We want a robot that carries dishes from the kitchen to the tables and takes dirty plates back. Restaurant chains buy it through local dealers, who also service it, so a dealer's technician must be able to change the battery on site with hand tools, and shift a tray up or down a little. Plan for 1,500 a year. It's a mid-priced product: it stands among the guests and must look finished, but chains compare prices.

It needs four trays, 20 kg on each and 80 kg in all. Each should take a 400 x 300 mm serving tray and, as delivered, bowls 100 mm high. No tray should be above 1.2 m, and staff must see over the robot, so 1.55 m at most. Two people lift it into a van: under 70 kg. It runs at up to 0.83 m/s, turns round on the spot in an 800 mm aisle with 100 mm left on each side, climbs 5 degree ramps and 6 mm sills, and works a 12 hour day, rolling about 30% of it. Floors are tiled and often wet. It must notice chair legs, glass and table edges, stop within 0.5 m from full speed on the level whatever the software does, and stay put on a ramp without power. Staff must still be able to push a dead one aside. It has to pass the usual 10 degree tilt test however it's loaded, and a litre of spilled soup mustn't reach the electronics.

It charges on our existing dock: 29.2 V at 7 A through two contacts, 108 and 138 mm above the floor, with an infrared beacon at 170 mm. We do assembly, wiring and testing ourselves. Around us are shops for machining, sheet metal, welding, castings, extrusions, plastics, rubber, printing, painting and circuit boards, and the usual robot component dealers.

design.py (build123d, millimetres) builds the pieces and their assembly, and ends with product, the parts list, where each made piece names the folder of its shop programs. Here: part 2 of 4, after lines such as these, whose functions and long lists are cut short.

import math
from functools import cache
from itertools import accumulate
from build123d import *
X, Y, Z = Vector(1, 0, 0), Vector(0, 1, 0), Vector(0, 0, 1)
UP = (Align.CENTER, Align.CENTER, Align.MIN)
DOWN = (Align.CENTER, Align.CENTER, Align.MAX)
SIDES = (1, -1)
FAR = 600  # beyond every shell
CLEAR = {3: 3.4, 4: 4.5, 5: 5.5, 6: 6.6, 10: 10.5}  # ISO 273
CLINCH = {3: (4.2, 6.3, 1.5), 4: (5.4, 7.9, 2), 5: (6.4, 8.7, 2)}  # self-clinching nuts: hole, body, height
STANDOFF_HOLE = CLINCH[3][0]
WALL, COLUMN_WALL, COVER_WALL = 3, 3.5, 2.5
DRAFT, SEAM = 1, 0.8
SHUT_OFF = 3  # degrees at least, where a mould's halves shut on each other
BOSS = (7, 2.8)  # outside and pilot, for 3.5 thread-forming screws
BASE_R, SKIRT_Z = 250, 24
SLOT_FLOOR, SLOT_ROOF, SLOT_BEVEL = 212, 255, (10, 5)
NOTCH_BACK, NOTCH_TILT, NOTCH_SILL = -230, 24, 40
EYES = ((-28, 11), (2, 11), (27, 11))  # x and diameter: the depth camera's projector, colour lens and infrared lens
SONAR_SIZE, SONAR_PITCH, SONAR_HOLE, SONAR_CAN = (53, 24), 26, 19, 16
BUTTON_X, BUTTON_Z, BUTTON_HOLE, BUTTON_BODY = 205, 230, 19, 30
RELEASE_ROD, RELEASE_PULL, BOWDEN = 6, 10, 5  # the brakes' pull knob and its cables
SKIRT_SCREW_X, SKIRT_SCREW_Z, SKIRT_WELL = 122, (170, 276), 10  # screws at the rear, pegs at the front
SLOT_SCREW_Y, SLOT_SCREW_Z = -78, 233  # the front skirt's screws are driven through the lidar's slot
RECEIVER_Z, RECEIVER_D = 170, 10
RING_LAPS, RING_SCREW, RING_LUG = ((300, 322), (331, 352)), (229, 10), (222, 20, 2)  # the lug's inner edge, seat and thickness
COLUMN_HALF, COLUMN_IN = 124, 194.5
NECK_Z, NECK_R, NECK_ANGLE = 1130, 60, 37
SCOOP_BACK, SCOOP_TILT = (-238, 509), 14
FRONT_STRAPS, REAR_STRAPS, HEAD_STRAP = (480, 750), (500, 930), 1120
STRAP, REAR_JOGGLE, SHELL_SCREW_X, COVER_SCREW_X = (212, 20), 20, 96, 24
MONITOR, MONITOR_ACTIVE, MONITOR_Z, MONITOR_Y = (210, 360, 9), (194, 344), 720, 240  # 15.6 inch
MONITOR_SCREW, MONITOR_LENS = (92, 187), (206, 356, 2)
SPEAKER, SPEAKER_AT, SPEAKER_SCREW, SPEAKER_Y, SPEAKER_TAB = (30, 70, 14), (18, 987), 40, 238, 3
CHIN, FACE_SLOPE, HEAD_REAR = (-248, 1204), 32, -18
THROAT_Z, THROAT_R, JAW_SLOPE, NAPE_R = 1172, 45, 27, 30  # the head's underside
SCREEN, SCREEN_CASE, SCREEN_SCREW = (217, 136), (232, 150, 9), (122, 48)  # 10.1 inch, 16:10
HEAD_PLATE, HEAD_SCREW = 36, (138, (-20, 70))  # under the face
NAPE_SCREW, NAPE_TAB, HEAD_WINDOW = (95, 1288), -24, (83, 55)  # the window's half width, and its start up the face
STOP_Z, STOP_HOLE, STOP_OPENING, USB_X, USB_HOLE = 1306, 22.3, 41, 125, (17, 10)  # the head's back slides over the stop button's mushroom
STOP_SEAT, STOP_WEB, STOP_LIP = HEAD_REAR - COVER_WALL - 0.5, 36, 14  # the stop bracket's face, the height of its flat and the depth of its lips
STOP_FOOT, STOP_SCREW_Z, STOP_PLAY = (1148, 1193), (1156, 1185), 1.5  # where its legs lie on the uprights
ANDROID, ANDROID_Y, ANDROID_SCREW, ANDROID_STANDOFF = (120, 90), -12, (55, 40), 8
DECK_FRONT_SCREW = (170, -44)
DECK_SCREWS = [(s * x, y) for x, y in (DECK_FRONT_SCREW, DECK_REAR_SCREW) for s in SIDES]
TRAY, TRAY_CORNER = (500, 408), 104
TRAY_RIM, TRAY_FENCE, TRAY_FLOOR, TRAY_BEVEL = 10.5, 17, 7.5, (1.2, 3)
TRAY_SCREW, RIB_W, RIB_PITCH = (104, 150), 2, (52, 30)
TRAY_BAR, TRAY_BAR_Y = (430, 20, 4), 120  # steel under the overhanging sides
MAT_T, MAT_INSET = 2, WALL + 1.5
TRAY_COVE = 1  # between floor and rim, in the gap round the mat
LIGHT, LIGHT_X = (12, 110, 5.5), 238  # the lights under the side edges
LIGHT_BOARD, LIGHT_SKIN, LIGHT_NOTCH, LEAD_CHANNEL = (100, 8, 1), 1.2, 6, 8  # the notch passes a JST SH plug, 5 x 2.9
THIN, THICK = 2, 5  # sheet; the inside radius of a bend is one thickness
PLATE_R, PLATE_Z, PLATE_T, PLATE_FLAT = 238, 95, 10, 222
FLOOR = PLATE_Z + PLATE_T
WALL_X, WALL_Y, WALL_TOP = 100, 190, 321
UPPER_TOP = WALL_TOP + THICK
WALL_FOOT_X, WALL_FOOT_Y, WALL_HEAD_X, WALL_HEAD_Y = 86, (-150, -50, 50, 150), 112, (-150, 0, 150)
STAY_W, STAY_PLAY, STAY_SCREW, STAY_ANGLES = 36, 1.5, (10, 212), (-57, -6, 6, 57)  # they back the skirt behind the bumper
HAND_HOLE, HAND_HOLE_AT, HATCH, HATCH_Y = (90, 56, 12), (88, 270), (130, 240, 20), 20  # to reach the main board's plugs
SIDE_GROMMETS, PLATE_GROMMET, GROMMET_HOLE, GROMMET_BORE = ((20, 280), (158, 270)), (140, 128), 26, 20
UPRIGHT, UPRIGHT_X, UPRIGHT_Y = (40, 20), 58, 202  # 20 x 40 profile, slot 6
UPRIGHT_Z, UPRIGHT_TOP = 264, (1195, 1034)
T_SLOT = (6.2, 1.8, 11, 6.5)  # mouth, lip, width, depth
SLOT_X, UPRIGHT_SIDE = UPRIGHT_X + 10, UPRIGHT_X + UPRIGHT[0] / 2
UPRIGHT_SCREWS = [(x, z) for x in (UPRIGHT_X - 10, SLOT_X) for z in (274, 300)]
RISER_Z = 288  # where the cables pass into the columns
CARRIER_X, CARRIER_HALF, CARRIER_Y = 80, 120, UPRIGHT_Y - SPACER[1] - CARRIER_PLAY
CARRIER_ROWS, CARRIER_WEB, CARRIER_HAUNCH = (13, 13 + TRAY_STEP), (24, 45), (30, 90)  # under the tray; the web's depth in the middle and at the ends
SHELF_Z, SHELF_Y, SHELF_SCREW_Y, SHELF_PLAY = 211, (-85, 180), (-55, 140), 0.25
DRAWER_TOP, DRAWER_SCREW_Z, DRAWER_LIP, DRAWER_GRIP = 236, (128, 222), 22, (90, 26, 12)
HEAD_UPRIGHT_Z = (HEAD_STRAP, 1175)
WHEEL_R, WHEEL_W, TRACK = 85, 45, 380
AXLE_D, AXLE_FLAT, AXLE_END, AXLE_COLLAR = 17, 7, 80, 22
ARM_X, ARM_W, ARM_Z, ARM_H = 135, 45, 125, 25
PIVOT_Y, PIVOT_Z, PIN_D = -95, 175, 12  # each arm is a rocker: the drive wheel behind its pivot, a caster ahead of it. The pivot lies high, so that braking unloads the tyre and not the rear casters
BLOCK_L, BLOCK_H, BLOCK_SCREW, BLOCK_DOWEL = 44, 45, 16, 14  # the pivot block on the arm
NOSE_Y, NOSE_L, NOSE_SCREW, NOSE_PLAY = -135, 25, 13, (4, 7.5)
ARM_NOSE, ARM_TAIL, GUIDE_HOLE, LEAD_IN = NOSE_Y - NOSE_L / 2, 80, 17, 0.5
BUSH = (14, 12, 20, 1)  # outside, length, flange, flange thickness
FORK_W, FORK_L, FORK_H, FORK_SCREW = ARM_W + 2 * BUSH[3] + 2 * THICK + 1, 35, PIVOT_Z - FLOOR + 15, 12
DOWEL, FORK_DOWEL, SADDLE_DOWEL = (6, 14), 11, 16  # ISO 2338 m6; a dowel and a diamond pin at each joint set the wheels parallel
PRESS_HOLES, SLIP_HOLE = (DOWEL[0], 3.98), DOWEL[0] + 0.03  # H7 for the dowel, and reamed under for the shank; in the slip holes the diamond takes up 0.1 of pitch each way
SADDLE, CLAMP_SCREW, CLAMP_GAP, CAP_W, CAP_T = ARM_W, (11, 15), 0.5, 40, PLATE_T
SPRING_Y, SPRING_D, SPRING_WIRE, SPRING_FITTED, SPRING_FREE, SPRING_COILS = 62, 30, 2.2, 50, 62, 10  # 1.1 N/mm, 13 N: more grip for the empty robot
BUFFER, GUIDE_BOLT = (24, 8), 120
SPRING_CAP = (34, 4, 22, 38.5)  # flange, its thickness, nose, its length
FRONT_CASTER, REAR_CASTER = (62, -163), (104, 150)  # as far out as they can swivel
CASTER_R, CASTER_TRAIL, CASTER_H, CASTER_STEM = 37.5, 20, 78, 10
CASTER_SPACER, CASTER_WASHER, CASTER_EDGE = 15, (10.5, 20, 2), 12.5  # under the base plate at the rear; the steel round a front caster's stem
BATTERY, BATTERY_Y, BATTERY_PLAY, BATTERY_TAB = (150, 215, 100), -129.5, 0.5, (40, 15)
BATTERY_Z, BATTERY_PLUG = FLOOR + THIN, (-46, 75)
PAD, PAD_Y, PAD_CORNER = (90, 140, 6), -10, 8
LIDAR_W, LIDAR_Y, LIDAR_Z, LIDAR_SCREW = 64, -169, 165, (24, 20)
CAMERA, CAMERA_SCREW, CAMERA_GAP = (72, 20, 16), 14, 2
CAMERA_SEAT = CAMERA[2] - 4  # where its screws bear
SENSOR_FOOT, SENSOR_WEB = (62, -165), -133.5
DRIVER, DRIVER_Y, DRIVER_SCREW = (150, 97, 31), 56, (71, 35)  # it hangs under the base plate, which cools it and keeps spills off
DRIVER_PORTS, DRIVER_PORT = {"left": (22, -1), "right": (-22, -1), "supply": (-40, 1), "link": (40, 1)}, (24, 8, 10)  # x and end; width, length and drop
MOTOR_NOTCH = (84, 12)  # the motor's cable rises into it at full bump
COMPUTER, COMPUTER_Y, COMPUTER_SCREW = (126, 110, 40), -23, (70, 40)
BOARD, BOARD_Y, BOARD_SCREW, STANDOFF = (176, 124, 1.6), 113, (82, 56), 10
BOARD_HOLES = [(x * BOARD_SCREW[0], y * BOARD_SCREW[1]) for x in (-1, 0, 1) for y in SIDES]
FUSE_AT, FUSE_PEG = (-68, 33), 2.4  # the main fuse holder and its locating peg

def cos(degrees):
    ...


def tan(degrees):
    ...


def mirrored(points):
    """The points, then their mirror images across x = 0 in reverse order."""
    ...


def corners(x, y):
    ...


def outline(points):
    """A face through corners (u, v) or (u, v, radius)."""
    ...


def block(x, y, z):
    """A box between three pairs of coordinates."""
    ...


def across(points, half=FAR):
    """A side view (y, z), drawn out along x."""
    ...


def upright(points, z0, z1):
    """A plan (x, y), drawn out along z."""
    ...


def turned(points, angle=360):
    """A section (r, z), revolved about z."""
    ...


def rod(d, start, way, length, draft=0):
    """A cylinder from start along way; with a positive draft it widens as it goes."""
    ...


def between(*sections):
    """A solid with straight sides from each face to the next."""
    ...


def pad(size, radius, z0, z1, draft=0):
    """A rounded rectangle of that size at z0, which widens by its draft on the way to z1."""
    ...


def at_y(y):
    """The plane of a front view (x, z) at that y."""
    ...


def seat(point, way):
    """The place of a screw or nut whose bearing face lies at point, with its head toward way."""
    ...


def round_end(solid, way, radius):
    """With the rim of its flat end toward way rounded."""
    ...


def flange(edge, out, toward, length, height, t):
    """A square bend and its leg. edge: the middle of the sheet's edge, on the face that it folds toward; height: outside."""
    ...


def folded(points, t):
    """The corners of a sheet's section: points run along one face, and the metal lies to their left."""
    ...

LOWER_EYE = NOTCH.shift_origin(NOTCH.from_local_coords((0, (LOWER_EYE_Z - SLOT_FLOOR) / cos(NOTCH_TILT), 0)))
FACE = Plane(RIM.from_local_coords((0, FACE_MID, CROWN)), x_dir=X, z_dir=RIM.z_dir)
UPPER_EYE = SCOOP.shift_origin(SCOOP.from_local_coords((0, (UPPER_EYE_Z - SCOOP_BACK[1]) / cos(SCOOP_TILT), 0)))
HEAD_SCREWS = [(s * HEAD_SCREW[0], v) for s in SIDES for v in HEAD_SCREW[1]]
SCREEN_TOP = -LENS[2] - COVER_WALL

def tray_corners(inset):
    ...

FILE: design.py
def tray_plan(inset, z):
    return Pos(Z=z) * outline(tray_corners(inset))


def tray_outside():
    with BuildPart() as tray:
        add(between(tray_plan(TRAY_BEVEL[0], 0), tray_plan(0, TRAY_BEVEL[1]), tray_plan(0.5, TRAY_FENCE)))
        add(round_end(between(tray_plan(WALL + 0.5, TRAY_FLOOR), tray_plan(WALL, TRAY_FENCE + 1)), -Z, TRAY_COVE), mode=Mode.SUBTRACT)
        for x, y in corners(TRAY[0] / 2, TRAY[1] / 2):  # the fences stand on the straight edges only
            add(Pos(x, y) * pad((2 * TRAY_CORNER - 2, 2 * TRAY_CORNER - 2), 1, TRAY_RIM, TRAY_FENCE + 1, 5), mode=Mode.SUBTRACT)
        with Locations(*((x, y, TRAY_FLOOR) for x, y in corners(*TRAY_SCREW))):
            CounterBoreHole(CLEAR[4] / 2, 4.3, WALL)
    return tray.part


def tray_hollows():
    """Under the floor: the cells between the ribs, the lights' pockets, and channels for their leads and for the bars."""
    skin, lean = TRAY_FLOOR - WALL, 0.1
    rib = lambda u: [(u - RIB_W / 2 + lean, 0), (u + RIB_W / 2 - lean, 0), (u + RIB_W / 2, skin), (u - RIB_W / 2, skin)]
    with BuildPart() as hollows:
        add(between(tray_plan(WALL, 0), tray_plan(WALL + lean, skin)))
        add([across(rib((k + 0.5) * RIB_PITCH[1])) for k in range(-6, 6)], mode=Mode.SUBTRACT)
        add([Rot(Z=90) * across(rib(k * RIB_PITCH[0])) for k in range(-4, 5)], mode=Mode.SUBTRACT)
        add([rod(12, (x, y, 0), Z, skin, DRAFT) for x, y in corners(*TRAY_SCREW)], mode=Mode.SUBTRACT)
        add([Pos(s * LIGHT_X, 0) * pad((LIGHT[0] + 0.2, LIGHT[1] + 0.2), 3.1, skin, 0, DRAFT) for s in SIDES])
        add(pad((2 * LIGHT_X, LEAD_CHANNEL), 1, skin, 0, DRAFT))
        add([Pos(0, s * TRAY_BAR_Y) * pad((TRAY_BAR[0] + 1, TRAY_BAR[1] + 0.6), 1, TRAY_BAR[2], 0, DRAFT) for s in SIDES])
    return hollows.part


def make_tray():
    with BuildPart() as tray:
        add(tray_outside())
        add(tray_hollows(), mode=Mode.SUBTRACT)
    return tray.part


def make_tray_bar():
    with BuildPart() as bar:
        with BuildSketch():
            Rectangle(*TRAY_BAR[:2])
        extrude(amount=TRAY_BAR[2])
    return bar.part


def make_mat():
    with BuildPart() as mat:
        extrude(tray_plan(MAT_INSET, 0), amount=MAT_T)
    return mat.part


def light_lens_outside():
    return pad((LIGHT[0] - 0.6, LIGHT[1] - 0.6), 2.7, 0, LIGHT[2], SHUT_OFF)


def make_light_lens():
    """Its notch is open down to the floor, so that the board's plug goes in with the lens on."""
    with BuildPart() as lens:
        add(light_lens_outside())
        add(round_end(pad((LIGHT[0] - 3, LIGHT[1] - 3), 1.5, LIGHT_SKIN, LIGHT[2] + 1, DRAFT), -Z, LIGHT_SKIN / 2), mode=Mode.SUBTRACT)
        add(Pos(-LIGHT[0] / 2, 0) * pad((LIGHT_NOTCH, LIGHT_NOTCH), 0.5, LIGHT_SKIN, LIGHT[2] + 1, DRAFT), mode=Mode.SUBTRACT)
    return lens.part


def make_light_board():
    with BuildPart() as board:
        with BuildSketch():
            RectangleRounded(*LIGHT_BOARD[:2], 1)
        extrude(amount=LIGHT_BOARD[2])
    return board.part


# ---------------------------------------------------------------- frame. Taps and clinch nuts are lists of (place on the screw's side, way, thread)

FRONT_CASTERS, REAR_CASTERS = ([(s * x, y) for s in SIDES] for x, y in (FRONT_CASTER, REAR_CASTER))
CASTERS = FRONT_CASTERS + REAR_CASTERS
FORK_SCREWS = [(s * ARM_X + t * FORK_SCREW, PIVOT_Y) for s in SIDES for t in SIDES]
FORK_DOWELS = [(0, s * FORK_DOWEL) for s in SIDES]  # of such a pair, the first is the round dowel and the second the diamond pin
WALL_FOOT_SCREWS = [(s * WALL_FOOT_X, y) for s in SIDES for y in WALL_FOOT_Y]
WALL_HEAD_SCREWS = [(s * WALL_HEAD_X, y) for s in SIDES for y in WALL_HEAD_Y]
STAY_SCREWS = [tuple((Rot(Z=angle) * Pos(s * STAY_SCREW[0], -STAY_SCREW[1])).position)[:2] for angle in STAY_ANGLES for s in SIDES]
SENSOR_SCREWS = [(s * SENSOR_FOOT[0], SENSOR_FOOT[1]) for s in SIDES]
DRIVER_SCREWS = [(x, DRIVER_Y + y) for x, y in corners(*DRIVER_SCREW)]
COMPUTER_SCREWS = [(x, COMPUTER_Y + y) for x, y in corners(*COMPUTER_SCREW)]
SHELF_SCREW_Z = SHELF_Z - 13


def through(holes, depth):
    """Cutters for holes (place, way, diameter)."""
    return [rod(d, at, way, depth) for at, way, d in holes]


def clinch_holes(nuts):
    return [(at, way, CLINCH[m][0]) for at, way, m in nuts]


def base_plate_taps():
    sets = ((REAR_CASTERS, 10), (FORK_SCREWS + STAY_SCREWS, 6), ([(s * ARM_X, SPRING_Y) for s in SIDES], 8), (WALL_FOOT_SCREWS + SENSOR_SCREWS, 5), (DRIVER_SCREWS, 4))
    return [(Vector(x, y, FLOOR), -Z, m) for places, m in sets for x, y in places]


def base_plate_dowels():
    return [(Vector(s * ARM_X + x, PIVOT_Y + y, FLOOR), -Z, d) for s in SIDES for (x, y), d in zip(FORK_DOWELS, PRESS_HOLES)]


def make_base_plate():
    wheel_in, clamp_in = (TRACK - WHEEL_W) / 2 - 4, ARM_X - SADDLE / 2 - 4
    bay = [(*MOTOR_NOTCH, 5), (clamp_in, MOTOR_NOTCH[1], 5), (clamp_in, 34, 5), (wheel_in, 34, 5), (wheel_in, WHEEL_R + 9, 5), (BASE_R, WHEEL_R + 9)]
    bay += [(p[0], -p[1], *p[2:]) for p in reversed(bay)]
    with BuildPart() as plate:
        with BuildSketch(Plane.XY.offset(PLATE_Z)):
            Circle(PLATE_R)
            Rectangle(2 * BASE_R, 2 * PLATE_FLAT, mode=Mode.INTERSECT)
            add([outline(bay), Rot(Z=180) * outline(bay)], mode=Mode.SUBTRACT)
            with Locations(*((s * ARM_X, NOSE_Y) for s in SIDES)):
                RectangleRounded(ARM_W + 2 * NOSE_PLAY[0], NOSE_L + 2 * NOSE_PLAY[1], 5, mode=Mode.SUBTRACT)
            with Locations(*((s * PLATE_GROMMET[0], PLATE_GROMMET[1]) for s in SIDES)):
                Circle(GROMMET_HOLE / 2, mode=Mode.SUBTRACT)
        extrude(amount=PLATE_T)
        add(through(base_plate_taps() + base_plate_dowels(), PLATE_T), mode=Mode.SUBTRACT)
    return plate.part


def make_bumper_stay():
    """Hangs under the base plate, and takes a blow on the bumper off the skirt."""
    face = STAY_PLAY + WALL - BASE_R
    with BuildPart() as stay:
        add(across(folded([(9 - STAY_SCREW[1], PLATE_Z), (face, PLATE_Z), (face, SKIRT_Z + 5)], THICK), STAY_W / 2))
        fillet(stay.edges().filter_by(Axis.Y).group_by(Axis.Z)[0], 5)
        with Locations(*((s * STAY_SCREW[0], -STAY_SCREW[1], PLATE_Z) for s in SIDES)):
            Hole(CLEAR[6] / 2)
    return stay.part


def wall_head_nuts(side=1):
    return [(Vector(side * WALL_HEAD_X, y, WALL_TOP), -Z, 5) for y in WALL_HEAD_Y]


def wall_back_nuts(side=1):
    return [(Vector(side * SKIRT_SCREW_X, WALL_Y, z), -Y, 4) for z in SKIRT_SCREW_Z + DRAWER_SCREW_Z]


def wall_front_nuts(side=1):
    return [(Vector(side * SKIRT_SCREW_X, SLOT_SCREW_Y, SLOT_SCREW_Z), Y, 4)]


def make_left_wall():
    inner, end, low, high = WALL_X - THIN, WALL_Y - 2 * THIN, FLOOR + 2 * THIN, WALL_TOP - 2 * THIN
    gap = (SLOT_FLOOR - WALL - 5, SLOT_ROOF + WALL + 4, SLOT_SCREW_Y + 2 * THIN)  # the lidar slot passes here
    reach = SKIRT_SCREW_X + 12 - inner
    with BuildPart() as wall:
        with BuildSketch(Plane.YZ.offset(inner)):
            add(outline([(-end, low), (end, low), (end, high), (-end, high), (-end, gap[1]), (gap[2], gap[1], 8), (gap[2], gap[0], 8), (-end, gap[0])]))
            with Locations(*SIDE_GROMMETS):
                Circle(GROMMET_HOLE / 2, mode=Mode.SUBTRACT)
            with Locations(*((y, SHELF_SCREW_Z) for y in SHELF_SCREW_Y)):
                Circle(CLEAR[4] / 2, mode=Mode.SUBTRACT)
            with Locations(HAND_HOLE_AT):
                RectangleRounded(*HAND_HOLE, mode=Mode.SUBTRACT)
        extrude(amount=THIN)
        add(flange((inner, 0, low), -Z, -X, 2 * end - 40, WALL_X - BATTERY[0] / 2 - 1, THIN))
        add(flange((WALL_X, 0, high), Z, X, 2 * end - 40, 24, THIN))
        add(flange((WALL_X, end, (low + high) / 2), Y, X, high - low - 12, reach, THIN))
        add([flange((WALL_X, y, z), -Y, X, 22, reach, THIN) for y, z in (*((-end, z) for z in SKIRT_SCREW_Z), (gap[2], SLOT_SCREW_Z))])
        holes = [((WALL_FOOT_X, y, FLOOR), Z, CLEAR[5]) for y in WALL_FOOT_Y] + [((SKIRT_SCREW_X, -WALL_Y, z), Y, BOSS[0] + 1) for z in SKIRT_SCREW_Z]
        add(through(holes + clinch_holes(wall_head_nuts() + wall_back_nuts() + wall_front_nuts()), THIN), mode=Mode.SUBTRACT)
    return wall.part


def make_right_wall():
    with BuildPart() as wall:
        add(mirror(make_left_wall(), Plane.YZ, mode=Mode.PRIVATE))
    return wall.part


def upper_plate_taps():
    return [(Vector(x, y, UPPER_TOP), -Z, 4) for x, y in DECK_SCREWS + corners(*RING_SCREW)]


def make_upper_plate():
    half, end, (post_x, post_y) = WALL_HEAD_X + 10, UPRIGHT_Y - 2 * THICK, map(abs, DECK_FRONT_SCREW)
    quarter = [(UPRIGHT_X + 34, end), (half, end - 28, 10), (half, post_y + 20, 10), (post_x + 12, post_y + 12, 10), (RING_LUG[0] - 6, RING_LUG[1], 10), (RING_SCREW[0] + 8, RING_LUG[1], 4)]
    side = [*quarter, *((p[0], -p[1], *p[2:]) for p in reversed(quarter))]
    with BuildPart() as plate:
        with BuildSketch(Plane.XY.offset(WALL_TOP)):
            add(outline([*side, *((-p[0], *p[1:]) for p in reversed(side))]))
            with Locations((0, HATCH_Y)):
                RectangleRounded(*HATCH, mode=Mode.SUBTRACT)
            with Locations(*WALL_HEAD_SCREWS):
                Circle(CLEAR[5] / 2, mode=Mode.SUBTRACT)
        extrude(amount=THICK)
        add([flange((0, s * end, WALL_TOP), Y * s, -Z, 2 * UPRIGHT_X + 56, UPPER_TOP - UPRIGHT_Z, THICK) for s in SIDES])
        holes = [((t * x, s * UPRIGHT_Y, z), Y * -s, CLEAR[5]) for s in SIDES for t in SIDES for x, z in UPRIGHT_SCREWS]
        holes += [((0, s * UPRIGHT_Y, RISER_Z), Y * -s, GROMMET_HOLE) for s in SIDES]
        add(through(holes + upper_plate_taps(), THICK), mode=Mode.SUBTRACT)
    return plate.part


def shelf_nuts():
    top = [(Vector(x, y, SHELF_Z + THIN), -Z, 4) for x, y in COMPUTER_SCREWS]
    return top + [(Vector(s * (WALL_X - THIN - SHELF_PLAY), y, SHELF_SCREW_Z), X * -s, 4) for s in SIDES for y in SHELF_SCREW_Y]


def make_shelf():
    """It carries computer and main board, and holds the battery down between two tabs. It slides in from behind, round corners first, while the walls' heads are still free to give."""
    half, middle, (width, drop) = WALL_X - 3 * THIN - SHELF_PLAY, sum(SHELF_Y) / 2, BATTERY_TAB
    tabs = [(Vector(s * (BATTERY[0] / 2 + BATTERY_PLAY + 2 * THIN), COMPUTER_Y), X * -s) for s in SIDES]
    with BuildPart() as shelf:
        with BuildSketch(Plane.XY.offset(SHELF_Z)):
            with Locations((0, middle)):
                RectangleRounded(2 * half, SHELF_Y[1] - SHELF_Y[0], 3)
            for root, out in tabs:
                with Locations(Plane(root, x_dir=out)):
                    with Locations((drop / 2 + THIN, 0)):
                        RectangleRounded(drop + 10, width + 4 * THIN, 1.5, mode=Mode.SUBTRACT)
                    Rectangle(2 * THIN, width, align=(Align.MAX, Align.CENTER))
            with Locations(*((x, BOARD_Y + y) for x, y in BOARD_HOLES)):
                Circle(STANDOFF_HOLE / 2, mode=Mode.SUBTRACT)
        extrude(amount=THIN)
        add([flange((s * half, middle, SHELF_Z), X * s, -Z, SHELF_Y[1] - SHELF_Y[0] - 30, 22, THIN) for s in SIDES])
        add([flange(root + Z * SHELF_Z, out, -Z, width, drop, THIN) for root, out in tabs])
        add(through(clinch_holes(shelf_nuts()), THIN), mode=Mode.SUBTRACT)
    return shelf.part

DRAWER_SCREWS = [(s * SKIRT_SCREW_X, z) for s in SIDES for z in DRAWER_SCREW_Z]


def make_battery_drawer():
    """The pack stands between its lip and its tab, and comes out backward with it. Its back is the bulkhead that braces the two walls and shields the boards."""
    half, front, back, tab = BATTERY[0] / 2, BATTERY_Y - BATTERY_PLAY + THIN, WALL_Y - THIN, BATTERY_Y + BATTERY[1] + BATTERY_PLAY - THIN
    wide, low, well = SKIRT_SCREW_X + 10, DRAWER_SCREW_Z[0] - 10, SKIRT_SCREW_Z[0]
    side = [(half, low), (wide, low, 4), (wide, well - 11, 3), (wide - 21, well - 11, 5), (wide - 21, well + 11, 5), (wide, well + 11, 3), (wide, DRAWER_TOP, 4)]
    with BuildPart() as drawer:
        with BuildSketch(Plane.XY.offset(FLOOR)):
            with Locations((0, (front + back) / 2)):
                Rectangle(2 * half, back - front)
            with Locations((0, tab + DRAWER_LIP / 2 + THIN)):
                RectangleRounded(BATTERY_TAB[0] + 4 * THIN, DRAWER_LIP + 10, 1.5, mode=Mode.SUBTRACT)
            with Locations((0, tab)):
                Rectangle(BATTERY_TAB[0], 2 * THIN, align=(Align.CENTER, Align.MAX))
        extrude(amount=THIN)
        add([flange((0, y, BATTERY_Z), out, Z, width, high, THIN) for y, out, width, high in
             ((front, -Y, 2 * half, DRAWER_LIP), (tab, Y, BATTERY_TAB[0], DRAWER_LIP), (back, Y, 2 * half, low - FLOOR))])
        with BuildSketch(at_y(WALL_Y + THIN)):
            add(outline([*side, *((-p[0], *p[1:]) for p in reversed(side))]))
            with Locations((0, well)):
                RectangleRounded(*DRAWER_GRIP, mode=Mode.SUBTRACT)
            with Locations(*DRAWER_SCREWS):
                Circle(CLEAR[4] / 2, mode=Mode.SUBTRACT)
        extrude(amount=THIN)
    return drawer.part

CAMERA_BACK = CAMERA[2] + CAMERA_GAP
LOWER_CAMERA, UPPER_CAMERA = LOWER_EYE.offset(-WALL - CAMERA_BACK), UPPER_EYE.offset(-COLUMN_WALL - CAMERA_BACK)


def camera_nuts(plane):
    return [(plane.from_local_coords((s * CAMERA_SCREW, 0, 0)), -plane.z_dir, 3) for s in SIDES]


def make_sensor_bracket():
    """Carries lidar and lower camera, which keep their aim when the battery is changed."""
    web, tip, (foot_x, foot_y) = SENSOR_WEB, LOWER_CAMERA.from_local_coords((0, 10, 0)), SENSOR_FOOT
    under, half = LIDAR_Z - THIN, LIDAR_W / 2 + 4
    knee = tip.Y - (tip.Z - under) * tan(NOTCH_TILT)
    with BuildPart() as bracket:
        add(across(folded([(foot_y - 12, FLOOR), (web, FLOOR), (web, LIDAR_Z), (LIDAR_Y, LIDAR_Z)], THIN), foot_x + 10))
        add(block((-FAR, FAR), (-FAR, web - 2 * THIN), (under - 1, FAR)), mode=Mode.SUBTRACT)
        add([block((s * half, s * FAR), (-FAR, 0), (under - 14, FAR)) for s in SIDES], mode=Mode.SUBTRACT)
        add(block((-half - 8, half + 8), (-FAR, 0), (0, FLOOR + 12)), mode=Mode.SUBTRACT)
        add(across(folded([(tip.Y, tip.Z), (knee, under), (web - 2 * THIN, under)], THIN), half))
        add(through([((x, y, FLOOR), Z, CLEAR[5]) for x, y in SENSOR_SCREWS], THIN), mode=Mode.SUBTRACT)
        add(through([((x, LIDAR_Y + y, under), Z, CLEAR[3]) for x, y in corners(*LIDAR_SCREW)], THIN), mode=Mode.SUBTRACT)
        add(through(clinch_holes(camera_nuts(LOWER_CAMERA)), THIN), mode=Mode.SUBTRACT)
    return bracket.part


def upright_section():
    mouth, lip, width, depth = T_SLOT
    slot = outline(mirrored([(mouth / 2, 11), (mouth / 2, 10 - lip), (width / 2, 10 - lip), (width / 2, 6.7), (2.3, 10 - depth)]))
    with BuildSketch() as section:
        RectangleRounded(*UPRIGHT, 1.5)
        add([Pos(s * 10, 0) * Rot(Z=a) * slot for s in SIDES for a in (0, 180, -90 * s)], mode=Mode.SUBTRACT)
        with Locations((10, 0), (-10, 0)):
            Circle(2.1, mode=Mode.SUBTRACT)
        add(outline(mirrored([(2.7, 8.2), (2.7, 5.9), (6.3, 2.3), (6.3, -2.3), (2.7, -5.9), (2.7, -8.2)])), mode=Mode.SUBTRACT)
    return section.sketch


def upright_profile(top):
    with BuildPart() as profile:
        extrude(upright_section(), amount=top - UPRIGHT_Z)
    return profile.part


def make_front_upright():
    return upright_profile(UPRIGHT_TOP[0])


def make_rear_upright():
    return upright_profile(UPRIGHT_TOP[1])


def strap_nuts(z=0):
    return [(Vector(s * COVER_SCREW_X, THIN - UPRIGHT_Y, z), -Y, 4) for s in SIDES]


def strap_holes(z=0, joggle=0):
    """For the uprights' T-nuts, the shell's bosses and the cover."""
    return [*(((s * x, THIN - UPRIGHT_Y - back, z), -Y, CLEAR[m]) for s in SIDES for x, back, m in ((SLOT_X, 0, 5), (SHELL_SCREW_X, joggle, 4))), *clinch_holes(strap_nuts(z))]


def make_front_strap():
    with BuildPart() as strap:
        with BuildSketch(at_y(THIN - UPRIGHT_Y)):
            RectangleRounded(*STRAP, 3)
        extrude(amount=THIN)
        add(through(strap_holes(), THIN), mode=Mode.SUBTRACT)
    return strap.part


def make_rear_strap():
    """Its ends step out round the uprights, toward the deeper rear shell."""
    x, y = UPRIGHT_X + UPRIGHT[0] / 2 + 2, -UPRIGHT_Y - REAR_JOGGLE
    with BuildPart() as strap:
        add(upright(folded(mirrored([(-STRAP[0] / 2, y), (-x, y), (-x, -UPRIGHT_Y)]), THIN), -STRAP[1] / 2, STRAP[1] / 2))
        add(through(strap_holes(0, REAR_JOGGLE), THIN), mode=Mode.SUBTRACT)
    return strap.part


def make_camera_strap():
    """A strap with a tongue for the upper camera."""
    z, tip = FRONT_STRAPS[0], UPPER_CAMERA.from_local_coords((0, 10, 0))
    step = tip.Z - 28
    with BuildPart() as strap:
        add(Pos(Z=z) * make_front_strap())
        add(across(folded([(tip.Y, tip.Z), (tip.Y + (tip.Z - step) * tan(SCOOP_TILT), step), (-UPRIGHT_Y, step), (-UPRIGHT_Y, z + STRAP[1] / 2)], THIN), CAMERA_SCREW + 8))
        add(through(clinch_holes(camera_nuts(UPPER_CAMERA)), THIN), mode=Mode.SUBTRACT)
    return strap.part

HEAD_SEAT = FACE.offset(-HEAD_PLATE)
ANDROID_AT = Pos(0, ANDROID_Y)


def nape_nuts():
    return [(Vector(s * NAPE_SCREW[0], NAPE_TAB, NAPE_SCREW[1]), -Y, 4) for s in SIDES]


def head_seat_z(y):
    return HEAD_SEAT.origin.Z + (y - HEAD_SEAT.origin.Y) * tan(FACE_SLOPE)

def make_head_bracket():
    """The stop bracket's legs run under it, and pass through two slots in its foot."""
    wide, narrow, (post_x, (low, high)), (window, sill) = HEAD_SCREW[0] + 9, STRAP[0] / 2, HEAD_SCREW, HEAD_WINDOW
    section = [(NAPE_TAB, NAPE_SCREW[1] - 9), (NAPE_TAB, head_seat_z(NAPE_TAB)), (-UPRIGHT_Y, head_seat_z(-UPRIGHT_Y)), (-UPRIGHT_Y, HEAD_STRAP - 12)]
    wing = [(narrow, low - 40), (wide, low - 9, 6), (wide, high + 9, 6), (narrow, high + 20)]
    with BuildPart() as bracket:
        add(across(folded(section, THIN), narrow))
        with BuildSketch(HEAD_SEAT):
            add([outline(wing), outline([(-p[0], *p[1:]) for p in wing])])
        extrude(amount=-THIN)
        with BuildSketch(HEAD_SEAT.offset(1)):
            with Locations((0, sill)):
                RectangleRounded(2 * window, 130, 8, align=(Align.CENTER, Align.MIN))
            with Locations(*HEAD_SCREWS):
                Circle(CLEAR[4] / 2)
            with Locations(*(ANDROID_AT * Pos(x, y) for x, y in corners(*ANDROID_SCREW))):
                Circle(STANDOFF_HOLE / 2)
        extrude(amount=-THIN - 2, mode=Mode.SUBTRACT)
        add(block((-window, window), (NAPE_TAB - 10, 0), (NECK_Z, 1400)), mode=Mode.SUBTRACT)
        with BuildSketch(at_y(THIN - UPRIGHT_Y)):
            with Locations(*((s * (UPRIGHT_SIDE + THIN / 2), sum(STOP_FOOT) / 2) for s in SIDES)):
                RectangleRounded(2 * THIN, STOP_FOOT[1] - STOP_FOOT[0] + 2 * STOP_PLAY, 1)
        extrude(amount=THIN, mode=Mode.SUBTRACT)
        holes = strap_holes(HEAD_STRAP) + clinch_holes(nape_nuts()) + [((s * SLOT_X, THIN - UPRIGHT_Y, HEAD_UPRIGHT_Z[1]), -Y, CLEAR[5]) for s in SIDES]
        add(through(holes, THIN), mode=Mode.SUBTRACT)
    return bracket.part

STOP_SCREWS = [(Vector(s * UPRIGHT_SIDE, -UPRIGHT_Y - UPRIGHT[1] / 2, z), X * s) for s in SIDES for z in STOP_SCREW_Z]


def make_stop_bracket():
    """It carries the stop button, and leads a blow on it straight into the front uprights: the head's back takes none of it."""
    root, toe, (low, high) = STOP_SEAT - 2 * THIN, -UPRIGHT_Y - UPRIGHT[1] + 2, STOP_FOOT
    top, bottom, knee = STOP_Z + STOP_WEB / 2, STOP_Z - STOP_WEB / 2, HEAD_SEAT.from_local_coords((0, HEAD_WINDOW[1] + 8, 0)).Y
    half, inset = UPRIGHT_SIDE - THIN, COVER_WALL + STOP_PLAY
    roof = lambda y: head_seat_z(y) - (THIN + STOP_PLAY) / cos(FACE_SLOPE)
    jaw = lambda y: THROAT_Z + inset * tan((90 - JAW_SLOPE) / 2) + (y + COLUMN_IN + inset) * tan(JAW_SLOPE)
    leg = [(root, top), (root - 10, top, 6), (knee, roof(knee), 20), (12 - UPRIGHT_Y, roof(12 - UPRIGHT_Y), 10), (3 - UPRIGHT_Y, high, 6), (toe, high, 4), (toe, low, 4),
           (-COLUMN_IN - inset, low), (-COLUMN_IN - inset, jaw(-COLUMN_IN - inset), THROAT_R - 5), (root - 25, jaw(root - 25), 20), (root - 6, bottom, 3), (root, bottom)]
    with BuildPart() as bracket:
        with BuildSketch(at_y(STOP_SEAT)):
            with Locations((0, STOP_Z)):
                Rectangle(2 * half, STOP_WEB)
                Circle(STOP_HOLE / 2, mode=Mode.SUBTRACT)
        extrude(amount=THIN)
        add([flange((s * half, STOP_SEAT - THIN, STOP_Z), X * s, -Y, STOP_WEB, 3 * THIN, THIN) for s in SIDES])
        add([Pos(s * (UPRIGHT_SIDE + THIN / 2), 0) * across(leg, THIN / 2) for s in SIDES])
        add([flange((0, STOP_SEAT - THIN, z), out, -Y, 2 * half - 4 * THIN, STOP_LIP, THIN) for z, out in ((top, Z), (bottom, -Z))])
        add(through([(at, way, CLEAR[5]) for at, way in STOP_SCREWS], THIN), mode=Mode.SUBTRACT)
    return bracket.part


def carrier_nuts(side=1, z=0):
    return [(Vector(side * TRAY_SCREW[0], s * TRAY_SCREW[1], z), -Z, 4) for s in SIDES]


def make_tray_carrier():
    """A rail from column to column, two to a tray. Each end has two screws, one over the other, so that rails and uprights make a stiff ladder."""
    y, top, (middle, deep) = CARRIER_Y - 2 * THIN, -2 * THIN, CARRIER_WEB
    with BuildPart() as carrier:
        with BuildSketch(Plane.YZ.offset(CARRIER_X)):
            side = [(y, top), (y, -deep), (y - CARRIER_HAUNCH[0], -deep, 10), (y - CARRIER_HAUNCH[1], -middle, 30)]
            add(outline([*side, *((-p[0], *p[1:]) for p in reversed(side))]))
        extrude(amount=THIN)
        add(flange((CARRIER_X + THIN, 0, top), Z, X, 2 * y - 10, CARRIER_HALF - CARRIER_X, THIN))
        add([flange((CARRIER_X, s * y, -sum(CARRIER_ROWS) / 2), Y * s, -X, 2 * deep - sum(CARRIER_ROWS), CARRIER_X + THIN - SLOT_X + 10, THIN) for s in SIDES])
        fillet(carrier.edges().filter_by(lambda e: e.length < THIN + 0.1 and not SLOT_X < e.center().X < CARRIER_HALF - 0.1), 4)
        holes = [((SLOT_X, s * CARRIER_Y, -drop), Y * -s, CLEAR[5]) for s in SIDES for drop in CARRIER_ROWS]
        add(through(holes + clinch_holes(carrier_nuts()), THIN), mode=Mode.SUBTRACT)
    return carrier.part


def make_battery_pad():
    with BuildPart() as foam:
        with BuildSketch():
            RectangleRounded(*PAD[:2], PAD_CORNER)
        extrude(amount=PAD[2])
    return foam.part


def make_main_board():
    with BuildPart() as board:
        with BuildSketch():
            RectangleRounded(*BOARD[:2], 3)
            with Locations(*BOARD_HOLES):
                Circle(1.6, mode=Mode.SUBTRACT)
            with Locations(FUSE_AT):
                Circle(FUSE_PEG / 2, mode=Mode.SUBTRACT)
        extrude(amount=BOARD[2])
    return board.part


# ---------------------------------------------------------------- suspension

CLAMP_SCREWS = corners(*CLAMP_SCREW)
SADDLE_DOWELS = [(0, s * SADDLE_DOWEL) for s in SIDES]
NOSE_SCREWS = [(s * NOSE_SCREW, NOSE_Y) for s in SIDES]
BLOCK_SCREWS = [(0, PIVOT_Y + s * BLOCK_SCREW) for s in SIDES]
BLOCK_DOWELS = [(s * BLOCK_DOWEL, PIVOT_Y + s * BLOCK_SCREW) for s in SIDES]
NOSE_Z, ARM_TOP = CASTER_H + PLATE_T, ARM_Z + ARM_H
SADDLE_LOW = CLAMP_GAP - AXLE_FLAT
PIN_GRIP = FORK_W + 0.8


def cross_holes(width, y, z, d):
    return [(Vector(s * width / 2, y, z), X * -s, d) for s in SIDES]


def swing_arm_taps():
    return [(Vector(x, y, ARM_H), -Z, 6) for x, y in BLOCK_SCREWS]


def swing_arm_dowels():
    return [(Vector(x, y, ARM_H), -Z, d) for pair in (SADDLE_DOWELS, BLOCK_DOWELS) for (x, y), d in zip(pair, PRESS_HOLES)]


def make_swing_arm():
    """A solid bar, since the wheel beside it twists it. Its origin lies on its underside, over the axle."""
    with BuildPart() as arm:
        with BuildSketch():
            with Locations((0, (ARM_NOSE + ARM_TAIL) / 2)):
                Rectangle(ARM_W, ARM_TAIL - ARM_NOSE)
            with Locations((0, SPRING_Y)):
                Circle(GUIDE_HOLE / 2, mode=Mode.SUBTRACT)
            with Locations(*CLAMP_SCREWS, *NOSE_SCREWS):
                Circle(CLEAR[6] / 2, mode=Mode.SUBTRACT)
        extrude(amount=ARM_H)
        add(through(swing_arm_taps() + swing_arm_dowels(), ARM_H), mode=Mode.SUBTRACT)
    return arm.part


def make_pivot_block():
    """It stands on the arm, on a dowel and a diamond pin, and takes the bushes."""
    with BuildPart() as pivot:
        with BuildSketch():
            with Locations((0, PIVOT_Y)):
                Rectangle(ARM_W, BLOCK_L)
            with Locations(*BLOCK_SCREWS):
                Circle(CLEAR[6] / 2, mode=Mode.SUBTRACT)
        extrude(amount=BLOCK_H)
        with Locations(*(seat((x, y, 0), -Z) for x, y in BLOCK_DOWELS)):
            CounterSinkHole(SLIP_HOLE / 2, DOWEL[0] / 2 + LEAD_IN, BLOCK_H, 90)
        with Locations(*(seat(at, -way) for at, way, d in cross_holes(ARM_W, PIVOT_Y, PIVOT_Z - ARM_TOP, BUSH[0]))):
            CounterSinkHole(BUSH[0] / 2, BUSH[0] / 2 + LEAD_IN, ARM_W, 90)  # H7, for the bushes
    return pivot.part


def make_nose_block():
    """It reaches from the arm's nose down through the base plate, to the caster plate."""
    with BuildPart() as nose:
        with BuildSketch():
            with Locations((0, NOSE_Y)):
                Rectangle(ARM_W, NOSE_L)
            with Locations(*NOSE_SCREWS):
                Circle(CLEAR[6] / 2, mode=Mode.SUBTRACT)
        extrude(amount=ARM_Z - NOSE_Z)
    return nose.part


def caster_plate_taps():
    return [*((Vector(x, y, PLATE_T), -Z, 6) for x, y in NOSE_SCREWS), (Vector(FRONT_CASTER[0] - ARM_X, FRONT_CASTER[1], PLATE_T), -Z, 10)]


def make_caster_plate():
    """Carries the left front caster; turned over, the right one."""
    (x, y), half, back, edge = (FRONT_CASTER[0] - ARM_X, FRONT_CASTER[1]), ARM_W / 2, NOSE_Y + NOSE_L / 2, CASTER_EDGE
    with BuildPart() as plate:
        with BuildSketch():
            add(outline([(half, back, 4), (-half - edge, back, 20), (x - edge, y + edge, 12), (x - edge, y - edge, 12), (x + 2 * edge, y - edge, 20), (half, ARM_NOSE, 6)]))
        extrude(amount=PLATE_T)
        add(through(caster_plate_taps(), PLATE_T), mode=Mode.SUBTRACT)
    return plate.part


def make_pivot_fork():
    half = FORK_W / 2 - 2 * THICK
    with BuildPart() as fork:
        with BuildSketch():
            Rectangle(2 * half, FORK_L)
            with Locations(*((s * FORK_SCREW, 0) for s in SIDES)):
                Circle(CLEAR[6] / 2, mode=Mode.SUBTRACT)
            with Locations(*FORK_DOWELS):
                Circle(SLIP_HOLE / 2, mode=Mode.SUBTRACT)
        extrude(amount=THICK)
        add([flange((s * half, 0, THICK), X * s, Z, FORK_L, FORK_H, THICK) for s in SIDES])
        add(through(cross_holes(FORK_W, 0, PIVOT_Z - FLOOR, PIN_D), THICK), mode=Mode.SUBTRACT)
    return fork.part

PIN_HEAD, PIN_GROOVE, PIN_END, PIN_PLAY = (16, 3), (9, 1.15), 4, 0.05  # the groove takes a DIN 6799 9 clip
PIN_PROFILE = [(PIN_D - PIN_PLAY - 2, -PIN_GRIP - PIN_END), (PIN_D - PIN_PLAY, 1 - PIN_GRIP - PIN_END), (PIN_D - PIN_PLAY, 0), (PIN_HEAD[0], 0), (PIN_HEAD[0], PIN_HEAD[1] - 0.5), (PIN_HEAD[0] - 1, PIN_HEAD[1])]


def make_pivot_pin():
    with BuildPart() as pin:
        add(turned([(0, PIN_PROFILE[0][1]), *((d / 2, z) for d, z in PIN_PROFILE), (0, PIN_HEAD[1])]))
        with BuildSketch(Plane.XY.offset(-PIN_GRIP)):
            Circle(PIN_D)
            Circle(PIN_GROOVE[0] / 2, mode=Mode.SUBTRACT)
        extrude(amount=-PIN_GROOVE[1], mode=Mode.SUBTRACT)
    return pin.part


def make_axle_saddle():
    """Its origin lies on the axle. The axle's flat stands just proud of the underside, so that the cap clamps it."""
    with BuildPart() as saddle:
        with Locations((0, 0, SADDLE_LOW)):
            Box(SADDLE, SADDLE, ARM_Z - WHEEL_R - SADDLE_LOW, align=UP)
        with BuildSketch(Plane.YZ):
            Circle(AXLE_D / 2)  # H7, for the hub motor's axle
        extrude(amount=SADDLE, both=True, mode=Mode.SUBTRACT)
        with Locations(Plane.YZ.offset(SADDLE / 2)):
            Cone(AXLE_D / 2, AXLE_D / 2 + LEAD_IN, LEAD_IN, align=DOWN, mode=Mode.SUBTRACT)
        with Locations(*((x, y, ARM_Z - WHEEL_R) for x, y in CLAMP_SCREWS)):
            Hole(CLEAR[6] / 2)
        with Locations(*((x, y, ARM_Z - WHEEL_R) for x, y in SADDLE_DOWELS)):
            CounterSinkHole(SLIP_HOLE / 2, DOWEL[0] / 2 + LEAD_IN, counter_sink_angle=90)
    return saddle.part


def axle_cap_taps():
    return [(Vector(x, y, CAP_T), -Z, 6) for x, y in CLAMP_SCREWS]


def make_axle_cap():
    with BuildPart() as cap:
        with BuildSketch():
            RectangleRounded(CAP_W, SADDLE + 3, 4)
        extrude(amount=CAP_T)
        add(through(axle_cap_taps(), CAP_T), mode=Mode.SUBTRACT)
    return cap.part


def make_spring():
    with BuildPart() as spring:
        Cylinder(SPRING_D / 2, SPRING_FITTED, align=UP)
        Cylinder(SPRING_D / 2 - SPRING_WIRE, SPRING_FITTED, align=UP, mode=Mode.SUBTRACT)
    return spring.part

SPRING_CAP_BORE = 8.2
SPRING_CAP_PROFILE = [(SPRING_CAP[2] - 1, -SPRING_CAP[3]), (SPRING_CAP[2], 1 - SPRING_CAP[3]), (SPRING_CAP[2], 0), (SPRING_CAP[0], 0), (SPRING_CAP[0], SPRING_CAP[1])]


def make_spring_cap():
    """Seats and guides the spring; its nose is the bump stop."""
    with BuildPart() as cap:
        add(turned([(0, -SPRING_CAP[3]), *((d / 2, z) for d, z in SPRING_CAP_PROFILE), (0, SPRING_CAP[1])]))
        Hole(SPRING_CAP_BORE / 2)
    return cap.part


def make_buffer():
    with BuildPart() as buffer:
        Cylinder(BUFFER[0] / 2, BUFFER[1], align=UP)
        Hole(4)
    return buffer.part



TEETH, MAGNETS, STACK, STATOR_R, YOKE_R = 27, 30, 28, 53, (34, 39)
MAGNET_R, HUB_R, HUB_HALF = (53.6, 56.6, 60), 68, 20
WHEEL_BEARING, BEARING_Z = (17, 40, 12), (-21, 8)  # 6203
AXLE_BORE, BRAKE_LEAD_BORE, COVER_SCREWS = 9, 4, (64, 8)  # the brake's lead runs on through the axle to its outer end
BRAKE_R, BRAKE_Z, BRAKE_DISC, BRAKE_DRUM = 48, (22, 38), (30, 24.5, 27), (50.5, 53, 30)  # the disc's inner radius and faces; the hub's open drum round it
LEVER_R, LEVER_Z, LEVER_HUB, LEVER_LUG = 52, (38.2, 40.8), (16, 34), 26  # the brake's hand lever; a lug for its cable's sheath stands to either side


def ring(bore, outside, z0, z1):
    with BuildPart() as part:
        with BuildSketch(Plane.XY.offset(z0)):
            Circle(outside / 2)
            Circle(bore / 2, mode=Mode.SUBTRACT)
        extrude(amount=z1 - z0)
    return part.part


def make_wheel_stator():
    """Hollow axle, carrier and laminated stack. The collar stops on the saddle and sets the track; the cap lies in the flat, whose ends keep the axle in."""
    middle = ARM_X - TRACK / 2
    with BuildPart() as stator:
        with BuildSketch():
            Circle(YOKE_R[1])
            Circle(YOKE_R[0], mode=Mode.SUBTRACT)
            with PolarLocations((YOKE_R[0] + STATOR_R) / 2, TEETH):
                Rectangle(STATOR_R - YOKE_R[0] - 2, 4)
            with PolarLocations(STATOR_R - 1.2, TEETH):
                Rectangle(2, 9.5)
        extrude(amount=STACK / 2, both=True)
        with BuildSketch():
            Circle(YOKE_R[0] + 1)
            with PolarLocations(23, 4, 45):
                Circle(7, mode=Mode.SUBTRACT)
        extrude(amount=2, both=True)
        add(rod(AXLE_D - 0.02, (0, 0, -AXLE_END), Z, AXLE_END + BEARING_Z[0] - 3))
        add(rod(AXLE_D, (0, 0, BEARING_Z[0] - 3), Z, BRAKE_Z[1] - BEARING_Z[0] + 1))
        add(rod(AXLE_COLLAR, (0, 0, middle + SADDLE / 2), Z, BEARING_Z[0] - 3 - middle - SADDLE / 2))
        add(rod(22, (0, 0, BEARING_Z[0] + WHEEL_BEARING[2]), Z, BEARING_Z[1] - BEARING_Z[0] - WHEEL_BEARING[2]))
        add(block((AXLE_FLAT, AXLE_D), (-AXLE_D, AXLE_D), (middle - CAP_W / 2 - 0.4, middle + CAP_W / 2 + 0.4)), mode=Mode.SUBTRACT)
        add([rod(AXLE_BORE, (0, 0, -AXLE_END), Z, AXLE_END - 2.5), rod(5, (0, 0, -5.5), X, 12)], mode=Mode.SUBTRACT)
        Hole(BRAKE_LEAD_BORE / 2)
    return stator.part


def make_wheel_winding():
    with BuildPart() as winding:
        with BuildSketch(Plane.YZ.offset(YOKE_R[1] + 0.5)):
            RectangleRounded(8.6, STACK + 6, 3)
            Rectangle(4, STACK, mode=Mode.SUBTRACT)
        coil = extrude(amount=STATOR_R - YOKE_R[1] - 3, mode=Mode.PRIVATE)
        with PolarLocations(0, TEETH):
            add(coil)
        add(ring(2 * YOKE_R[1] - 3, 2 * YOKE_R[1] + 4, -STACK / 2 - 2.5, -STACK / 2 - 0.5))
    return winding.part


def make_hall_board():
    with BuildPart() as board:
        add(Rot(Z=-45) * turned([(41, -STACK / 2 - 4.5), (STATOR_R - 1, -STACK / 2 - 4.5), (STATOR_R - 1, -STACK / 2 - 3), (41, -STACK / 2 - 3)], 90))
        with Locations((0, 0, -STACK / 2 - 3)), PolarLocations(STATOR_R - 1.8, 3, -40, 80, endpoint=True):
            Box(1.4, 4, 3, align=UP)
    return board.part


def make_magnet_ring():
    with BuildPart() as magnets:
        with BuildSketch():
            Circle(MAGNET_R[2])
            Circle(MAGNET_R[1], mode=Mode.SUBTRACT)
            with PolarLocations((MAGNET_R[0] + MAGNET_R[1]) / 2 + 0.2, MAGNETS):
                Rectangle(MAGNET_R[1] - MAGNET_R[0] + 0.4, 10)
        extrude(amount=STACK / 2, both=True)
    return magnets.part


def make_wheel_hub():
    bore, top, (inner, outer, end) = WHEEL_BEARING[1] / 2, BEARING_Z[1] + WHEEL_BEARING[2], BRAKE_DRUM
    with BuildPart() as hub:
        add(turned([(inner, end), (outer, end, 1), (outer, top + 1), (HUB_R, top + 1, 2), (HUB_R, -HUB_HALF), (MAGNET_R[2], -HUB_HALF), (MAGNET_R[2], STACK / 2), (MAGNET_R[1], STACK / 2),
                    (MAGNET_R[1], top - 2), (bore + 5, top - 2), (bore + 4, BEARING_Z[1]), (bore, BEARING_Z[1]), (bore, top), (bore - 3, top), (bore - 3, top + 1),
                    (inner, top + 1)]))
        with Locations((0, 0, -HUB_HALF)), PolarLocations(*COVER_SCREWS):
            Cylinder(2, 10, align=UP, mode=Mode.SUBTRACT)
    return hub.part


def make_brake_magnet():
    """Back plate, armature, springs and coil, keyed to the axle, simplified. Drawn lifted; without current the springs clamp the disc."""
    (low, high), (r, z0, z1), axle, stud, head = BRAKE_Z, BRAKE_DISC, AXLE_D / 2, LEVER_HUB[0] / 2 - 0.05, LEVER_Z[1] + 0.2
    with BuildPart() as magnet:
        add(turned([(axle, low), (BRAKE_R, low), (BRAKE_R, z0 - 0.1), (r - 1, z0 - 0.1), (r - 1, z1 + 0.1), (BRAKE_R, z1 + 0.1), (BRAKE_R, high), (stud, high),
                    (stud, head), (stud + 4, head), (stud + 4, head + 2, 1), (0, head + 2), (0, high - 2), (axle, high - 2)]))
        with BuildSketch(Plane.XY.offset(high - 2)):
            with Locations((-LEVER_R - 5, 0)):
                RectangleRounded(LEVER_R - 15, 2 * LEVER_LUG, 1, align=(Align.MIN, Align.CENTER))
        extrude(amount=-3)
        with Locations(*((-LEVER_R, s * (LEVER_LUG - 2.5), high - 2) for s in SIDES)):
            Box(8, 3, 7.5, align=UP)
        add(rod(BOWDEN, (-LEVER_R, -LEVER_LUG, sum(LEVER_Z) / 2), Y, 2 * LEVER_LUG), mode=Mode.SUBTRACT)
    return magnet.part


def make_brake_lever():
    """Turned either way, its ramps draw the armature off the disc; the brake's springs turn it back. The ramps are left out"""
    with BuildPart() as lever:
        with BuildSketch(Plane.XY.offset(LEVER_Z[0])):
            Circle(LEVER_HUB[1] / 2)
            with Locations((-LEVER_R / 2, 0)):
                SlotCenterToCenter(LEVER_R, 10)
            Circle(LEVER_HUB[0] / 2, mode=Mode.SUBTRACT)
        extrude(amount=LEVER_Z[1] - LEVER_Z[0])
    return lever.part


def make_brake_disc():
    """The splines by which it turns with the hub are left out"""
    return ring(2 * BRAKE_DISC[0], 2 * BRAKE_DRUM[0], *BRAKE_DISC[1:])


def make_wheel_cover():
    """With its eight screws."""
    bore, low = WHEEL_BEARING[1] / 2, BEARING_Z[0]
    with BuildPart() as cover:
        add(turned([(AXLE_D / 2 + 0.5, low - 2), (HUB_R, low - 2), (HUB_R, -HUB_HALF), (bore + 5, -HUB_HALF), (bore + 4, low + WHEEL_BEARING[2]), (bore, low + WHEEL_BEARING[2]),
                    (bore, low), (bore - 3, low), (bore - 3, low - 0.5), (AXLE_D / 2 + 0.5, low - 0.5)]))
        with Locations((0, 0, -HUB_HALF)), PolarLocations(*COVER_SCREWS):
            Cylinder(2, 8, align=UP)
        with Locations((0, 0, low - 2)), PolarLocations(*COVER_SCREWS):
            Cylinder(3.5, 1.2, align=DOWN)
    return cover.part


def make_tyre():
    with BuildPart() as tyre:
        add(turned([(HUB_R, -WHEEL_W / 2), (WHEEL_R, -WHEEL_W / 2, 9), (WHEEL_R, WHEEL_W / 2, 9), (HUB_R, WHEEL_W / 2)]))
        add([ring(2 * WHEEL_R - 4, 2 * WHEEL_R + 2, z - 1, z + 1) for z in (-7, 7)], mode=Mode.SUBTRACT)
    return tyre.part


def make_bearing_inner_ring():
    return ring(WHEEL_BEARING[0], 24.4, 0, WHEEL_BEARING[2])


def make_bearing_outer_ring():
    return ring(24.5, WHEEL_BEARING[1], 0, WHEEL_BEARING[2])



CASTER_NECK, CASTER_WEB, CASTER_TREAD, CASTER_PIN = CASTER_H - 5, 22, 13, 25


def make_caster_stem():
    """Its hexagon takes a spanner from under the skirt."""
    top = CASTER_H + CASTER_STEM
    with BuildPart() as stem:
        add(turned([(0, CASTER_NECK - CASTER_PIN), (5, CASTER_NECK - CASTER_PIN), (5, top - 1), (4, top), (0, top)]))
        add(Pos(Z=CASTER_NECK) * hexagon(17, CASTER_H - CASTER_NECK, 0))
    return stem.part


def make_caster_body():
    """The swivel's race stands between the wheels."""
    top = CASTER_NECK - 0.1
    with BuildPart() as body:
        with BuildSketch(Plane.YZ):
            with Locations((CASTER_TRAIL, CASTER_R)):
                Circle(CASTER_R - 4)
                Circle(4.05, mode=Mode.SUBTRACT)
        extrude(amount=CASTER_WEB / 2, both=True)
        add(turned([(0, CASTER_R), (CASTER_WEB / 2 - 0.5, CASTER_R), (CASTER_WEB / 2 - 0.5, top, 1), (0, top)]))
        add(rod(10.1, (0, 0, top), -Z, CASTER_PIN + 1), mode=Mode.SUBTRACT)
    return body.part


def make_caster_wheels():
    """Both wheels on their axle, along z."""
    near, far = CASTER_WEB / 2 + 0.3, CASTER_WEB / 2 + 0.3 + CASTER_TREAD
    half = [(4, near), (CASTER_R, near, 2), (CASTER_R, far, 5), (CASTER_R - 7, far), (CASTER_R - 9, far - 2), (0, far - 2)]
    with BuildPart() as wheels:
        add(turned([*half, *((p[0], -p[1], *p[2:]) for p in reversed(half))]))
    return wheels.part


# ---------------------------------------------------------------- other bought units


def make_battery():
    with BuildPart() as pack:
        Box(*BATTERY, align=UP)
        fillet(pack.edges(), 4)
        with Locations((BATTERY_PLUG[0], BATTERY[1] / 2, BATTERY_PLUG[1])):
            Box(28, 12, 10)
    return pack.part


def finned_case(size, screws, inset):
    """An electronics case on a flange with four holes."""
    with BuildPart() as case:
        with BuildSketch():
            RectangleRounded(2 * screws[0] + 8, size[1], 3)
            with Locations(*corners(*screws)):
                Circle(CLEAR[4] / 2, mode=Mode.SUBTRACT)
        extrude(amount=THIN)
        Box(2 * screws[0] - 14, size[1], size[2], align=UP)
        with Locations((0, 0, size[2])), GridLocations(8, 0, 13, 1):
            Box(4, size[1] - 2 * inset, 5, align=DOWN, mode=Mode.SUBTRACT)
    return case.part


def make_servo_driver():
    """It hangs from z = 0, with its ports in its two ends."""
    width, length, drop = DRIVER_PORT
    with BuildPart() as driver:
        add(mirror(finned_case(DRIVER, DRIVER_SCREW, 6), Plane.XY, mode=Mode.PRIVATE))
        with Locations(*((x, end * DRIVER[1] / 2, -drop) for x, end in DRIVER_PORTS.values())):
            Box(width, 2 * length, 10)
    return driver.part


def make_computer():
    return finned_case(COMPUTER, COMPUTER_SCREW, 6)


def make_lidar():
    base = SLOT_FLOOR + 22 - LIDAR_Z
    with BuildPart() as lidar:
        with BuildSketch():
            RectangleRounded(LIDAR_W, LIDAR_W, 3)
        extrude(amount=base)
        with Locations((0, 0, base)):
            Cone(29, 27, SLOT_ROOF - 4 - LIDAR_Z - base, align=UP)
        with Locations(*corners(*LIDAR_SCREW)):
            Cylinder(1.5, 8, align=UP, mode=Mode.SUBTRACT)
    return lidar.part


def make_depth_camera():
    with BuildPart() as camera:
        with BuildSketch():
            RectangleRounded(*CAMERA[:2], 6)
        extrude(amount=CAMERA[2])
        with Locations(*((x, 0, CAMERA[2]) for x, d in EYES)):
            Cylinder(4.5, 0.6, align=UP)
        with Locations(*((s * CAMERA_SCREW, 0, CAMERA[2]) for s in SIDES)):
            CounterBoreHole(CLEAR[3] / 2, 3.2, CAMERA[2] - CAMERA_SEAT)
    return camera.part


def make_sonar():
    """Two transducers on their board; z outward from the belt's surface."""
    with BuildPart() as sonar:
        with Locations((0, 0, -13)):
            Box(46, 20, 3, align=UP)
        add([rod(SONAR_CAN - 0.2, (s * SONAR_PITCH / 2, 0, -10), Z, 10.5) for s in SIDES])
        with Locations(*((s * SONAR_PITCH / 2, 0, 0.5) for s in SIDES)):
            Cylinder(5, 0.6, align=DOWN, mode=Mode.SUBTRACT)
    return sonar.part


def make_dock_receiver():
    with BuildPart() as receiver:
        Box(24, 16, 9, align=DOWN)
        Cylinder(RECEIVER_D / 2 - 0.1, WALL + 1, align=UP)
    return receiver.part


def make_touchscreen():
    """z = 0 is the face; its glass stands up through the cover, against the lens."""
    with BuildPart() as screen:
        with Locations((0, 0, SCREEN_TOP)):
            Box(*SCREEN_CASE, align=DOWN)
        with BuildSketch(Plane.XY.offset(SCREEN_TOP)):
            RectangleRounded(*SCREEN, 3)
        extrude(amount=COVER_WALL)
        with BuildSketch(Plane.XY.offset(SCREEN_TOP - SCREEN_CASE[2])):
            with Locations((0, SCREEN_SCREW[1]), (0, -SCREEN_SCREW[1])):
                RectangleRounded(2 * SCREEN_SCREW[0] + 9, 10, 2)
            with Locations(*corners(*SCREEN_SCREW)):
                Circle(1.6, mode=Mode.SUBTRACT)
        extrude(amount=-1)
    return screen.part


def make_android_board():
    with BuildPart() as board:
        with BuildSketch():
            RectangleRounded(*ANDROID, 3)
            with Locations(*corners(*ANDROID_SCREW)):
                Circle(1.6, mode=Mode.SUBTRACT)
        extrude(amount=1.6)
        with Locations((0, 0, 1.6)):
            Box(40, 40, 8, align=UP)
            with Locations((0, 5 - ANDROID[1] / 2), (0, ANDROID[1] / 2 - 5)):
                Box(90, 10, 9, align=UP)
    return board.part


def make_monitor():
    """z = 0 is its glass; the driver board's box is on its back."""
    with BuildPart() as monitor:
        Box(*MONITOR, align=DOWN)
        with BuildSketch(Plane.XY.offset(1 - MONITOR[2])):
            with Locations((MONITOR_SCREW[0], 0), (-MONITOR_SCREW[0], 0)):
                RectangleRounded(10, 2 * MONITOR_SCREW[1] + 9, 2)
            with Locations(*corners(*MONITOR_SCREW)):
                Circle(1.6, mode=Mode.SUBTRACT)
        extrude(amount=-1)
        with Locations((0, 0, -MONITOR[2])):
            Box(66, 110, 14, align=DOWN)
    return monitor.part


def make_speaker():
    with BuildPart() as speaker:
        with BuildSketch():
            RectangleRounded(*SPEAKER[:2], 4)
        extrude(amount=-SPEAKER[2])
        with BuildSketch(Plane.XY.offset(-SPEAKER_TAB)):
            RectangleRounded(9, 2 * SPEAKER_SCREW + 9, 3)
            with Locations((0, SPEAKER_SCREW), (0, -SPEAKER_SCREW)):
                Circle(1.6, mode=Mode.SUBTRACT)
        extrude(amount=-2)
        with BuildSketch():
            SlotOverall(56, 22, rotation=90)
        extrude(amount=-2, mode=Mode.SUBTRACT)
    return speaker.part


def make_antenna():
    with BuildPart() as antenna:
        Box(44, 14, 1, align=UP)
    return antenna.part


def make_push_button():
    """19 mm, for a panel whose face is z = 0."""
    with BuildPart() as button:
        add(turned([(0, 3), (7, 3, 1), (7, 2), (11, 2, 1), (11, 0), (BUTTON_HOLE / 2 - 0.1, 0), (BUTTON_HOLE / 2 - 0.1, -22), (7, -22), (7, -BUTTON_BODY), (0, -BUTTON_BODY)]))
    return button.part


def make_release_body():
    """For a 19 mm panel hole. A collar on the knob's rod runs in it, and works its switch; the cables' nipples and the turn-to-lock cam are left out"""
    r, bore, chamber = BUTTON_HOLE / 2 - 0.1, RELEASE_ROD / 2 + 0.05, RELEASE_ROD + 0.05
    with BuildPart() as body:
        add(turned([(bore, 2), (11, 2, 1), (11, 0), (r, 0), (r, -22), (r - 1, -22), (r - 1, -BUTTON_BODY), (0, -BUTTON_BODY),
                    (0, -RELEASE_PULL - 10), (chamber, -RELEASE_PULL - 10), (chamber, -6), (bore, -6)]))
    return body.part


def make_release_knob():
    """Pulled and turned, it stays out and holds both brakes off. It lies under the lidar's beam."""
    rod_r = RELEASE_ROD / 2
    with BuildPart() as knob:
        add(turned([(0, 19), (11, 19, 2), (11, 14, 1), (5, 11), (5, 3), (rod_r, 3), (rod_r, -RELEASE_PULL - 6), (2 * rod_r, -RELEASE_PULL - 6), (2 * rod_r, -RELEASE_PULL - 10), (0, -RELEASE_PULL - 10)]))
    return knob.part


def make_button_nut():
    return hexagon(22, 3, BUTTON_HOLE - 0.2)


def make_stop_button():
    """22 mm, IEC 60947-5-1, for a panel whose face is z = 0."""
    with BuildPart() as button:
        add(turned([(0, 23), (8, 23), (19, 21, 5), (19, 13, 1), (10, 11), (10, 6), (14, 6, 1), (14, 0), (11, 0), (11, -18), (9.5, -18), (9.5, -36), (0, -36)]))
    return button.part


def make_stop_nut():
    return hexagon(27, 5, 22)
